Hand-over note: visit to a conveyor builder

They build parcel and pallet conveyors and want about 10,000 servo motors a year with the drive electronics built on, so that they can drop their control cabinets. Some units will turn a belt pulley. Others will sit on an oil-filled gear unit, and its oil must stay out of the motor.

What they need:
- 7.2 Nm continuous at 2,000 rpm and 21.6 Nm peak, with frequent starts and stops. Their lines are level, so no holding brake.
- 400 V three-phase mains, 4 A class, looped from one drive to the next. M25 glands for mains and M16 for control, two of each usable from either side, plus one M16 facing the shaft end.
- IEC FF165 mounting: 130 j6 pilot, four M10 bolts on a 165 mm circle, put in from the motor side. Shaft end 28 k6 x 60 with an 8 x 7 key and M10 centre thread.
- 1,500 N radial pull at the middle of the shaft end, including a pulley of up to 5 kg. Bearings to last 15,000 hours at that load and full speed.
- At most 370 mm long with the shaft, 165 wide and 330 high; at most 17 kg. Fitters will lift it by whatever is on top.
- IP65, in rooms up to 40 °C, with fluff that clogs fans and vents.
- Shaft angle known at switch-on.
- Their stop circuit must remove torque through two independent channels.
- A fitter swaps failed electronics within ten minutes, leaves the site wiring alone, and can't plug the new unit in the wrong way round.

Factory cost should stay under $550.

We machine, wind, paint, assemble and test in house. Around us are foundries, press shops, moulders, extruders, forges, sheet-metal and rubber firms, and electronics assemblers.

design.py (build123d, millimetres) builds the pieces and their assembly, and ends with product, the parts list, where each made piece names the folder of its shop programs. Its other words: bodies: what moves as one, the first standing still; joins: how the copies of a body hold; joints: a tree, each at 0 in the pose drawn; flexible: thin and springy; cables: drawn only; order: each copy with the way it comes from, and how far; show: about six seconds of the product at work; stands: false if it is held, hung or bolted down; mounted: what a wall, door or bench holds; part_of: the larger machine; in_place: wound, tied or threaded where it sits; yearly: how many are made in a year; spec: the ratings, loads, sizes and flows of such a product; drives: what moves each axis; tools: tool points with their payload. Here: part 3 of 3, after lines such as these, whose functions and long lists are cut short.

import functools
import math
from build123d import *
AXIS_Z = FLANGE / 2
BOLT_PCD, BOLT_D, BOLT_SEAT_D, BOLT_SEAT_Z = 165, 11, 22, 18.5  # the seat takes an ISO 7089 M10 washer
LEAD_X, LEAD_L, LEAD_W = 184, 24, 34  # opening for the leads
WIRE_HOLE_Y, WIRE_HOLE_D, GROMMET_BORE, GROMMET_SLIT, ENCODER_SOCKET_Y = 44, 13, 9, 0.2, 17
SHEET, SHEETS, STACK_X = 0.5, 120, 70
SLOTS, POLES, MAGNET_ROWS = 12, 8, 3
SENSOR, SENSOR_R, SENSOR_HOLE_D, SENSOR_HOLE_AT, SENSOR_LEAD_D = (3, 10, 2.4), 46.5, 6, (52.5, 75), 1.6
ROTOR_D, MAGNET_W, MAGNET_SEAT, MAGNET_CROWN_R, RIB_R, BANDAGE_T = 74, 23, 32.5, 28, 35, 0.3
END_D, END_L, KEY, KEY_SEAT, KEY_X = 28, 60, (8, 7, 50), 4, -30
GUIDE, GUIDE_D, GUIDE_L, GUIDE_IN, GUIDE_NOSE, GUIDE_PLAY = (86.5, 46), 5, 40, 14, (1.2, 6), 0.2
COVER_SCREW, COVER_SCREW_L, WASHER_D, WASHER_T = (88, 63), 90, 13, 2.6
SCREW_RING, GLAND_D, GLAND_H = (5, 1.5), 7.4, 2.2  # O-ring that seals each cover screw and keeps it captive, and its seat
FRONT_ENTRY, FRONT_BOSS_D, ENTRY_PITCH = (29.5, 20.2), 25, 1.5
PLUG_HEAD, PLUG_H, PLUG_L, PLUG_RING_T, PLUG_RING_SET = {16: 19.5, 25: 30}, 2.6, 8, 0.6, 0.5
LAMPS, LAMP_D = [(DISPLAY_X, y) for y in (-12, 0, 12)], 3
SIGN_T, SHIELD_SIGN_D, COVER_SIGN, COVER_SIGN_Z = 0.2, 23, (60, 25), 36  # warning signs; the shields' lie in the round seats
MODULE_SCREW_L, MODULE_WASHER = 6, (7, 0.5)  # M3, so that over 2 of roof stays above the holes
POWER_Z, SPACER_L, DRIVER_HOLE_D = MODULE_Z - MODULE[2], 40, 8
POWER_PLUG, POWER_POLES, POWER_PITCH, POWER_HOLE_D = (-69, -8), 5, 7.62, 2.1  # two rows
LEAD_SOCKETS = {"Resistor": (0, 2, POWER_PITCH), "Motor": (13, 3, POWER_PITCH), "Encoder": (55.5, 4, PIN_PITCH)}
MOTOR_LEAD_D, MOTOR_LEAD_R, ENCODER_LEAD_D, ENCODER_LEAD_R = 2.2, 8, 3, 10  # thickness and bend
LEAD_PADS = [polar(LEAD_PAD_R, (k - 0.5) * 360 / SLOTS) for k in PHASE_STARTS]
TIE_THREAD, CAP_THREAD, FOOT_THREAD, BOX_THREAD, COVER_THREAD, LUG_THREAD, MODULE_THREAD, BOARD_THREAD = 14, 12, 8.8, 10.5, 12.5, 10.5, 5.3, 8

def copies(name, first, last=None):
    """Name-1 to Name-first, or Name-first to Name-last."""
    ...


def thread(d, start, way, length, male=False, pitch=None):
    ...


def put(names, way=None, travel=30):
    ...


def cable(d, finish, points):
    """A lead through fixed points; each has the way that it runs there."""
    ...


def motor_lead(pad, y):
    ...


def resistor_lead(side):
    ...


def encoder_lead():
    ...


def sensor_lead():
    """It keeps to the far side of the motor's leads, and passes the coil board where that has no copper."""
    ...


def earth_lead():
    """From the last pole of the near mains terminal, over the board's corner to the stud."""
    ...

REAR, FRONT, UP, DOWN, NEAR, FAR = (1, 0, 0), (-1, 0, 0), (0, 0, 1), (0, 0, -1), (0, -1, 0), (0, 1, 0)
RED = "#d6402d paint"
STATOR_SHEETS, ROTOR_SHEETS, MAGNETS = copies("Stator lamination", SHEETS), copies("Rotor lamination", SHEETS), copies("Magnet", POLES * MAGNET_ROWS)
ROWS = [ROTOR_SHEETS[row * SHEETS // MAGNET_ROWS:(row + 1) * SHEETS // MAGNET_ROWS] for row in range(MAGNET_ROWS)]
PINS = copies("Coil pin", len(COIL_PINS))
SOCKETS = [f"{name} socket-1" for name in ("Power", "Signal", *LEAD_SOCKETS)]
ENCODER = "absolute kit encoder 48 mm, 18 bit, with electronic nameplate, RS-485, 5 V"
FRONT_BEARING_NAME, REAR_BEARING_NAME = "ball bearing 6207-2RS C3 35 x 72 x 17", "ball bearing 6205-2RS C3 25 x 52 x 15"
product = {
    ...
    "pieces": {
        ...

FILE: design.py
        "Magnet": {"bought": f"NdFeB magnet N42SH, bread-loaf {MAGNET_W} x 20 x 4.5, crown R{MAGNET_CROWN_R}", "material": "steel", "finish": "nickel", "grams": 13},
        "Bandage": {"bought": "glass-fibre banding tape with epoxy, 0.3", "material": "resin", "finish": "#d8cf9c plastic", "grams": 12},
        "Front bearing inner ring": {"bought": FRONT_BEARING_NAME, "material": "bearing steel 100Cr6", "finish": "steel", "grams": 130},
        "Front bearing outer ring": {"bought": FRONT_BEARING_NAME, "material": "bearing steel 100Cr6", "finish": "steel", "grams": 160},
        "Rear bearing inner ring": {"bought": REAR_BEARING_NAME, "material": "bearing steel 100Cr6", "finish": "steel", "grams": 65},
        "Rear bearing outer ring": {"bought": REAR_BEARING_NAME, "material": "bearing steel 100Cr6", "finish": "steel", "grams": 65},
        "Bore retaining ring": {"bought": "circlip DIN 472 72 x 2.5", "material": "spring steel", "finish": "blackened steel", "grams": 19, "flexible": True},
        "Shaft retaining ring": {"bought": "circlip DIN 471 35 x 1.5", "material": "spring steel", "finish": "blackened steel", "grams": 4, "flexible": True},
        "Wave spring": {"bought": "wave spring for bearing 6205, 51.5 x 44, free height 5, 250 N at 3", "material": "spring steel", "finish": "blackened steel", "grams": 5},
        "Shaft seal": {"bought": "radial shaft seal DIN 3760 A 32 x 52 x 7 FKM", "material": "rubber FKM", "finish": "#151b22 rubber", "grams": 13},
        "Encoder housing": {"bought": ENCODER, "material": "PBT-GF30", "finish": "black plastic", "grams": 30},
        "Encoder hub": {"bought": ENCODER, "material": "aluminium 6061-T6", "finish": "aluminium", "grams": 5},
        "Encoder screw": {"bought": "ISO4762 M3x20"},
        "Encoder hub screw": {"bought": "ISO4762 M4x10"},
        "Wall grommet": {"bought": f"slit grommet for a {WIRE_HOLE_D} hole in a 5.5 wall, bore {GROMMET_BORE}", "material": "rubber NBR", "finish": "black rubber", "grams": 1},
        "Lead grommet": {"bought": f"oblong slit grommet {LEAD_L} x {LEAD_W} for four leads", "material": "rubber NBR", "finish": "black rubber", "grams": 8},
        "Adapter screw": {"bought": "ISO4762 M5x14"},
        "Box screw": {"bought": "ISO4762 M5x12"},
        **{f"{size} blanking plug": {"bought": f"polyamide screw plug M{d} x {ENTRY_PITCH} for EN 60423 entries, IP68", "material": "PA6-GF30 V0", "finish": RED, "grams": grams,
                                     "threads": [thread(d, (0, 0, 0), DOWN, PLUG_L, True, ENTRY_PITCH)]} for size, d, grams in (("Small", 16, 2), ("Large", 25, 4.5))},
        "Small plug seal": {"bought": "sealing ring for M16 entries, NBR", "material": "rubber NBR", "finish": "#7d2318 rubber", "grams": 0.1},
        "Large plug seal": {"bought": "sealing ring for M25 entries, NBR", "material": "rubber NBR", "finish": "#7d2318 rubber", "grams": 0.2},
        "Earth clip": {"bought": "U-shaped terminal clip for M5 earth screws", "material": "stainless steel 304", "finish": "stainless steel", "grams": 2},
        "Earth washer": {"bought": "captive plain and spring washer M5 x 10", "material": "stainless steel 304", "finish": "stainless steel", "grams": 1},
        "Earth screw": {"bought": "ISO4017 M5x14", "material": "stainless steel 304", "finish": "stainless steel"},
        "Braking resistor": {"bought": "self-limiting PTC braking resistor 100 ohm, 900 V, with leads", "material": "aluminium 6063-T6", "finish": "aluminium", "grams": 30},
        "Resistor screw": {"bought": "ISO7045 M3x6"},
        "Power socket": {"bought": f"elevated blind-mate power socket 2 x {POWER_POLES}, 7.62 mm, 630 V 20 A", "material": "PA6-GF30 V0", "finish": "black plastic", "grams": 20},
        "Signal socket": {"bought": "elevated blind-mate socket 2 x 10, 2.54 mm, 3 A", "material": "PA6-GF30 V0", "finish": "black plastic", "grams": 6},
        **{f"{name} {half}": {"bought": f"keyed wire-to-board {half}, {poles} poles, {pitch} mm, " + ("630 V 16 A" if pitch == POWER_PITCH else "50 V 3 A"),
                              "material": "PA6-GF30 V0", "finish": finish, "grams": round(poles * pitch / 12, 1)}
           for name, (x, poles, pitch) in LEAD_SOCKETS.items() for half, finish in (("socket", "black plastic"), ("plug", "white plastic"))},
        "Board screw": {"bought": "ISO7045 M3x8"},
        "Guide pin": {"bought": f"bullet-nose locating pin {GUIDE_D} e8 x {GUIDE_L}", "material": "stainless steel 303", "finish": "stainless steel", "grams": 6},
        "Light pipe": {"bought": "light pipe, polycarbonate rod 3 mm", "material": "PC", "finish": "clear", "grams": 0.5},
        "Shield sign": {"bought": f"self-adhesive hot-surface sign ISO 7010 W017, round, {SHIELD_SIGN_D} mm, for 120 C", "material": "PC", "finish": "#f5c400 plastic", "grams": 0.1},
        "Cover sign": {"bought": "self-adhesive sign {} x {}, ISO 7010 W017 and W012, 'Mains off, then wait 2 minutes', for 120 C".format(*COVER_SIGN), "material": "PC", "finish": "#f5c400 plastic", "grams": 0.4},
        "Power module": {"bought": "IGBT power module FP15R12W2T4, 1200 V 15 A, with rectifier, chopper and thermistor", "material": "PBT-GF30 V0", "finish": "black plastic", "grams": 39},
        "Module screw": {"bought": f"pan head screw M3 x {MODULE_SCREW_L} with captive washer, ISO 10644", "material": "bolt steel 23MnB4", "finish": "zinc steel", "grams": 0.8,
                         "threads": [thread(3, (0, 0, 0), DOWN, MODULE_SCREW_L - MODULE_WASHER[1], True)]},
        "Power plug": {"bought": f"elevated power header 2 x {POWER_POLES} with leading earth, 7.62 mm, 630 V 20 A", "material": "brass C260", "finish": "brass", "grams": 18},
        "Board stacker": {"bought": "elevated header 2 x 12, 2.54 mm, 3 A", "material": "brass C260", "finish": "brass", "grams": 3},
        "Bleed resistor": {"bought": "high-voltage chip resistor 2512, 1 Mohm 5 %, 1 W, 1500 V", "material": "resin", "finish": "black plastic", "grams": 0.1},
        "Stacker socket": {"bought": "elevated socket 2 x 12, 2.54 mm, 3 A", "material": "PA6-GF30 V0", "finish": "black plastic", "grams": 7},
        "Spacer": {"bought": f"hexagon spacer M3 x {SPACER_L}, male and female", "material": "brass C360", "finish": "nickel", "grams": 8,
                   "threads": [thread(3, (0, 0, 0), DOWN, 8, True), thread(3, (0, 0, SPACER_L), DOWN, BOARD_THREAD)]},
        "Signal plug": {"bought": "elevated header 2 x 10, 2.54 mm, 3 A", "material": "brass C260", "finish": "brass", "grams": 3},
        "Memory socket": {"bought": "keyed socket 2 x 3, 2.54 mm", "material": "PA6-GF30 V0", "finish": "black plastic", "grams": 1},
        "Memory module": {"bought": "plug-in parameter memory module, 3.3 V", "material": "PC", "finish": "orange plastic", "grams": 3},
        "Guard screw": {"bought": "ISO7045 M3x10"},
        "Screw O-ring": {"bought": "ORING {}x{}".format(*SCREW_RING), "material": "rubber NBR"},
        "Cover washer": {"bought": "captive plain and spring washer M5 x 13", "material": "stainless steel 304", "finish": "stainless steel", "grams": 1.6},
        "Cover screw": {"bought": f"hexagon bolt M5 x {COVER_SCREW_L} with plain shank, DIN 931, A2", "material": "stainless steel 304", "finish": "stainless steel", "grams": 15,
                        "threads": [thread(5, (0, 0, -COVER_SCREW_L), UP, 16, True)]},
    },
    "bodies": {
        "frame": ["Flange shield-1"],
        "rotor": ["Shaft-1", "Key-1", "Rotor key-1", *copies("Balancing disc", 2), *ROTOR_SHEETS, *MAGNETS, "Bandage-1", "Front bearing inner ring-1", "Rear bearing inner ring-1",
                  "Shaft retaining ring-1", "Encoder hub-1", "Encoder hub screw-1"],
    },

    "joins": [
        # The stacks are bonded with baking varnish. The stator's "press" is a shrink fit in the housing at 180 C
        *[[a, b, "glue"] for stack in (STATOR_SHEETS, *ROWS) for a, b in zip(stack, stack[1:])],
        *[[name, "Stator housing-1", "press"] for name in STATOR_SHEETS],
        *[[name, "Shaft-1", "press"] for name in ROTOR_SHEETS + copies("Balancing disc", 2) + ["Key-1", "Rotor key-1", "Front bearing inner ring-1", "Rear bearing inner ring-1"]],
        # In the winding, "glue" is the resin that it is impregnated with
        ["End insulator-1", STATOR_SHEETS[0], "glue"], ["End insulator-2", STATOR_SHEETS[-1], "glue"], ["Coil board-1", "End insulator-2", "glue"],
        *[[f"Coil-{k}", other, "glue"] for k in range(1, SLOTS + 1) for other in (f"Slot liner-{k}", "End insulator-1", "End insulator-2")],
        *[[name, *join] for k, name in enumerate(PINS) for join in (("End insulator-2", "press"), (f"Coil-{k // 2 + 1}", "solder"), ("Coil board-1", "solder"))],
        ["Temperature sensor-1", "Coil-4", "glue"],
        *[[name, ROTOR_SHEETS[(2 * (k // POLES) + 1) * SHEETS // (2 * MAGNET_ROWS)], "glue"] for k, name in enumerate(MAGNETS)],
        *[[name, "Bandage-1", "glue"] for name in MAGNETS],
        ["Dowel-1", "Flange shield-1", "press"], ["Dowel-2", "Rear shield-1", "press"], *[[name, "Adapter-1", "press"] for name in copies("Dowel", 3, 4)],
        *[[name, "Inverter cover-1", "glue"] for name in copies("Guide pin", 2)],  # retaining compound
        # These two gaskets are cut from self-adhesive sheet, and stay where they are when the joint is opened
        ["Box gasket-1", "Adapter-1", "glue"], ["Cover gasket-1", "Connection box-1", "glue"],
        ["Shaft seal-1", "Flange shield-1", "press"],
        *[[name, "Terminal board-1", "solder"] for name in SOCKETS],
        # The leads' plugs and the memory module latch in their sockets and come out by hand
        *[[f"{name} plug-1", f"{name} socket-1", "press"] for name in LEAD_SOCKETS], ["Memory module-1", "Memory socket-1", "press"],
        *[[name, "Power board-1", "solder"] for name in ("Power module-1", "Power plug-1", "Board stacker-1", "Bleed resistor-1")],
        *[[name, "Control board-1", "solder"] for name in ("Stacker socket-1", "Signal plug-1", "Memory socket-1")],
        *[[name, "Inverter cover-1", "glue"] for name in ["Display foil-1", *copies("Light pipe", len(LAMPS)), *copies("Cover sign", 2)]],
        *[[f"Shield sign-{k}", shield, "glue"] for k, shield in enumerate(2 * ["Flange shield-1", "Rear shield-1"], 1)],
    ],
    "joints": [{"name": "shaft", "type": "hinge", "on": "frame", "moves": "rotor", "at": [0, 0, AXIS_Z], "axis": [1, 0, 0]}],
    # 4 coils of 60 turns a phase at 0.97 mWb give 1.92 Nm/A: 7.2 Nm at 3.8 A, and three times that at 11.7 A and 315 V; cogging is under 1 %.
    "drives": [{"joint": "shaft", "by": ["Coil-1", "Magnet-1"], "rated": 7.2, "peak": 21.6, "speed": 12000, "brake": False}],
    "tools": [{"on": "Shaft-1", "at": [KEY_X, 0, AXIS_Z], "payload_kg": 5}],
    # Rails: mains 3 x 400 V, 3.6 A, from the terminals by three 10 A fuses, the power plug and a filter with choke to the module's rectifier;
    # DC link 565 V (800 V in braking), 21 uF, drained by a 1 Mohm bleed resistor and charged through a 50 ohm PTC that a relay then bridges; from it a flyback for up to 900 V gives
    # 15 V 0.3 A (gate drivers, that relay) and 5 V 0.1 A (sensing) at the link's minus, and safe 24 V 0.2 A, also from the backup terminal;
    # from that 5 V 0.5 A (encoder, signal relay) and 3.3 V 0.3 A (controller, bus, memory).
    # Motor: module of 15 A (30 A peak) for 4 A (12 A peak), by the power plug, the motor plug and three leads of 0.75 mm2.
    # Braking resistor: the module's chopper, 8 A, by the power plug, the resistor plug and two leads.
    # Shorts and earth faults of either trip the transistors at 28 A, by a sensor in the link's plus and the three shunts.
    # Encoder: 5 V and RS-485 from the control board, by the signal plug, the encoder plug and its cable. Winding sensor: a pair to the encoder.
    # Stop: two 24 V safe-torque-off inputs; one feeds the gate drivers' input side and the other enables them. No brake, no fan.
    # Earth: a lead from the mains terminal to the stud in the box, which is screwed metal to metal to adapter and motor;
    # the cover has its own by the power plug's two leading pins and the power board's six screws.
    "cables": [*[cable(MOTOR_LEAD_D, finish, motor_lead(pad, y)) for pad, y, finish in zip(LEAD_PADS, (POWER_PITCH, 0, -POWER_PITCH), ("brown plastic", "black plastic", "grey plastic"))],
               *[cable(1.8, "white plastic", resistor_lead(side)) for side in (-1, 1)],
               cable(ENCODER_LEAD_D, "green plastic", encoder_lead()), cable(SENSOR_LEAD_D, "red plastic", sensor_lead()), cable(2.6, "#9bc02a plastic", earth_lead())],
    # Left out of the order: the rotor is balanced and the encoder aligned, a mandrel guides the housing over the magnets, the module and
    # the resistor get heat paste, and the leads are drawn through the openings by their plugs and laid into the slit grommets
    "order": [
        {"group": "stator", "steps": [
            put(STATOR_SHEETS[0]), *[put(name, REAR, 5) for name in STATOR_SHEETS[1:]],
            put(copies("Slot liner", SLOTS), REAR, 70), put("End insulator-1", FRONT), put("End insulator-2", REAR), put(PINS, REAR),
            {"put": copies("Coil", SLOTS), "in_place": "wound"}, put("Temperature sensor-1", REAR), put("Coil board-1", REAR)]},
        {"group": "housing", "steps": [put("Stator housing-1"), put("@stator", REAR, 120)]},
        *[{"group": f"row {k + 1}", "steps": [put(row[0]), *[put(name, REAR, 5) for name in row[1:]], put(MAGNETS[k * POLES:(k + 1) * POLES], REAR)]} for k, row in enumerate(ROWS)],
        {"group": "rotor", "steps": [
            put("Shaft-1"), put("Balancing disc-1", REAR, 160), put("Rotor key-1", NEAR), *[put(f"@row {k + 1}", REAR, 160) for k in range(MAGNET_ROWS)],
            put("Balancing disc-2", REAR, 100), {"put": ["Bandage-1"], "in_place": "wound"},
            put(["Rear bearing inner ring-1", "Rear bearing outer ring-1"], REAR, 40)]},
        {"group": "rear", "steps": [
            put("Rear shield-1"), put("Dowel-2", FRONT), put("Housing O-ring-2", FRONT), put("Housing O-ring-3", REAR), put("Wave spring-1", FRONT, 60),
            put("Wall grommet-1", REAR)]},
        {"group": "terminals", "steps": [put("Terminal board-1"), put(SOCKETS, UP)]},
        {"group": "power", "steps": [put("Power board-1"), put("Power module-1", UP), put(["Power plug-1", "Board stacker-1", "Bleed resistor-1"], DOWN)]},
        {"group": "control", "steps": [put("Control board-1"), put(["Signal plug-1", "Memory socket-1"], DOWN), put("Stacker socket-1", UP)]},
        {"group": "inverter", "steps": [
            put("Inverter cover-1"), put(copies("Guide pin", 2), DOWN), put(copies("Light pipe", len(LAMPS)), UP, 70), put("Display foil-1", UP),
            put("Cover sign-1", NEAR), put("Cover sign-2", FAR),
            put("@power", DOWN, 80), put(copies("Module screw", 2), DOWN, 100), put(copies("Board screw", 9, 10) + copies("Spacer", 4), DOWN, 90),
            put("@control", DOWN, 50), put("Guard-1", DOWN, 50), put(copies("Guard screw", 4), DOWN, 50), put("Memory module-1", DOWN, 40)]},
        put("Flange shield-1"), put(["Front bearing inner ring-1", "Front bearing outer ring-1"], REAR, 40), put("Bore retaining ring-1", REAR),
        put("@rotor", REAR, 115), put("Shaft retaining ring-1", FRONT, 80), put("Shaft seal-1", FRONT, 80),
        put(["Housing O-ring-1", "Dowel-1"], REAR, 200), put("@housing", REAR, 200), put("@rear", REAR, 80), put(copies("Tie screw", 4), REAR, 210),
        put(["Encoder housing-1", "Encoder hub-1"], REAR), put(copies("Encoder screw", 3) + ["Encoder hub screw-1"], REAR),
        put("Rear cover-1", REAR), put(copies("Rear cover screw", 4), REAR, 70),
        put(["Lead grommet-1", *copies("Foot gasket", 2)], UP), put("Adapter-1", UP), put(copies("Adapter screw", 4), UP, 50),
        put(["Box gasket-1", *copies("Dowel", 3, 4)], UP), put("Connection box-1", UP), put(copies("Box screw", 4), UP, 60),
        put("Braking resistor-1", UP, 50), put(copies("Resistor screw", 2), UP, 50),
        *[put(f"{name}-3", UP, 50) for name in ("Earth clip", "Earth clamp", "Earth washer", "Earth screw")],
        *[put(copies(name, 2), REAR) for name in ("Earth clip", "Earth clamp", "Earth washer", "Earth screw")],
        put("@terminals", UP, 40), put(copies("Board screw", 8), UP, 40), put([f"{name} plug-1" for name in LEAD_SOCKETS], UP),
        *[put(copies(f"Small {name}", first, first + 1) + copies(f"Large {name}", first, first + 1), way) for name in ("plug seal", "blanking plug") for first, way in ((1, NEAR), (3, FAR))],
        put("Small plug seal-5", FRONT), put("Small blanking plug-5", FRONT),
        put("Cover gasket-1", UP), put("@inverter", UP, 40),
        put(copies("Screw O-ring", 4), UP), put(copies("Cover washer", 4), UP), put(copies("Cover screw", 4), UP, 100),
        put(copies("Shield sign", 2), NEAR), put(copies("Shield sign", 3, 4), FAR),
        put("Key-1", NEAR),
    ],
    "show": [{"move": {"shaft": 360}, "seconds": 1.5}, {"move": {"shaft": 1440}, "seconds": 2, "steady": True},
             {"move": {"shaft": 1260}, "seconds": 1}, {"move": {"shaft": 1080}, "seconds": 1}, {"light": True, "seconds": 0.5}],
    "mounted": ["Flange shield-1"],
    "stands": False,
    # It is flanged to whatever machine it drives; that machine brings the mains and control cables, their glands and the stop button
    "part_of": "conveyor",
    "spec": {"grams": 14640, "size": [330, 148, 297], "volts": 400, "watts": 1510, "ip": 65,
             "mates": [["Flange shield-1", f"PCD {BOLT_PCD}"], ["Shaft-1", "M10"]],
             "loads": [{"joint": "shaft", "newton_metres": 21.6}, {"on": "Shaft-1", "newtons": 1500, "way": [0, 0, -1], "at": [KEY_X, 0, AXIS_Z]}]},
}
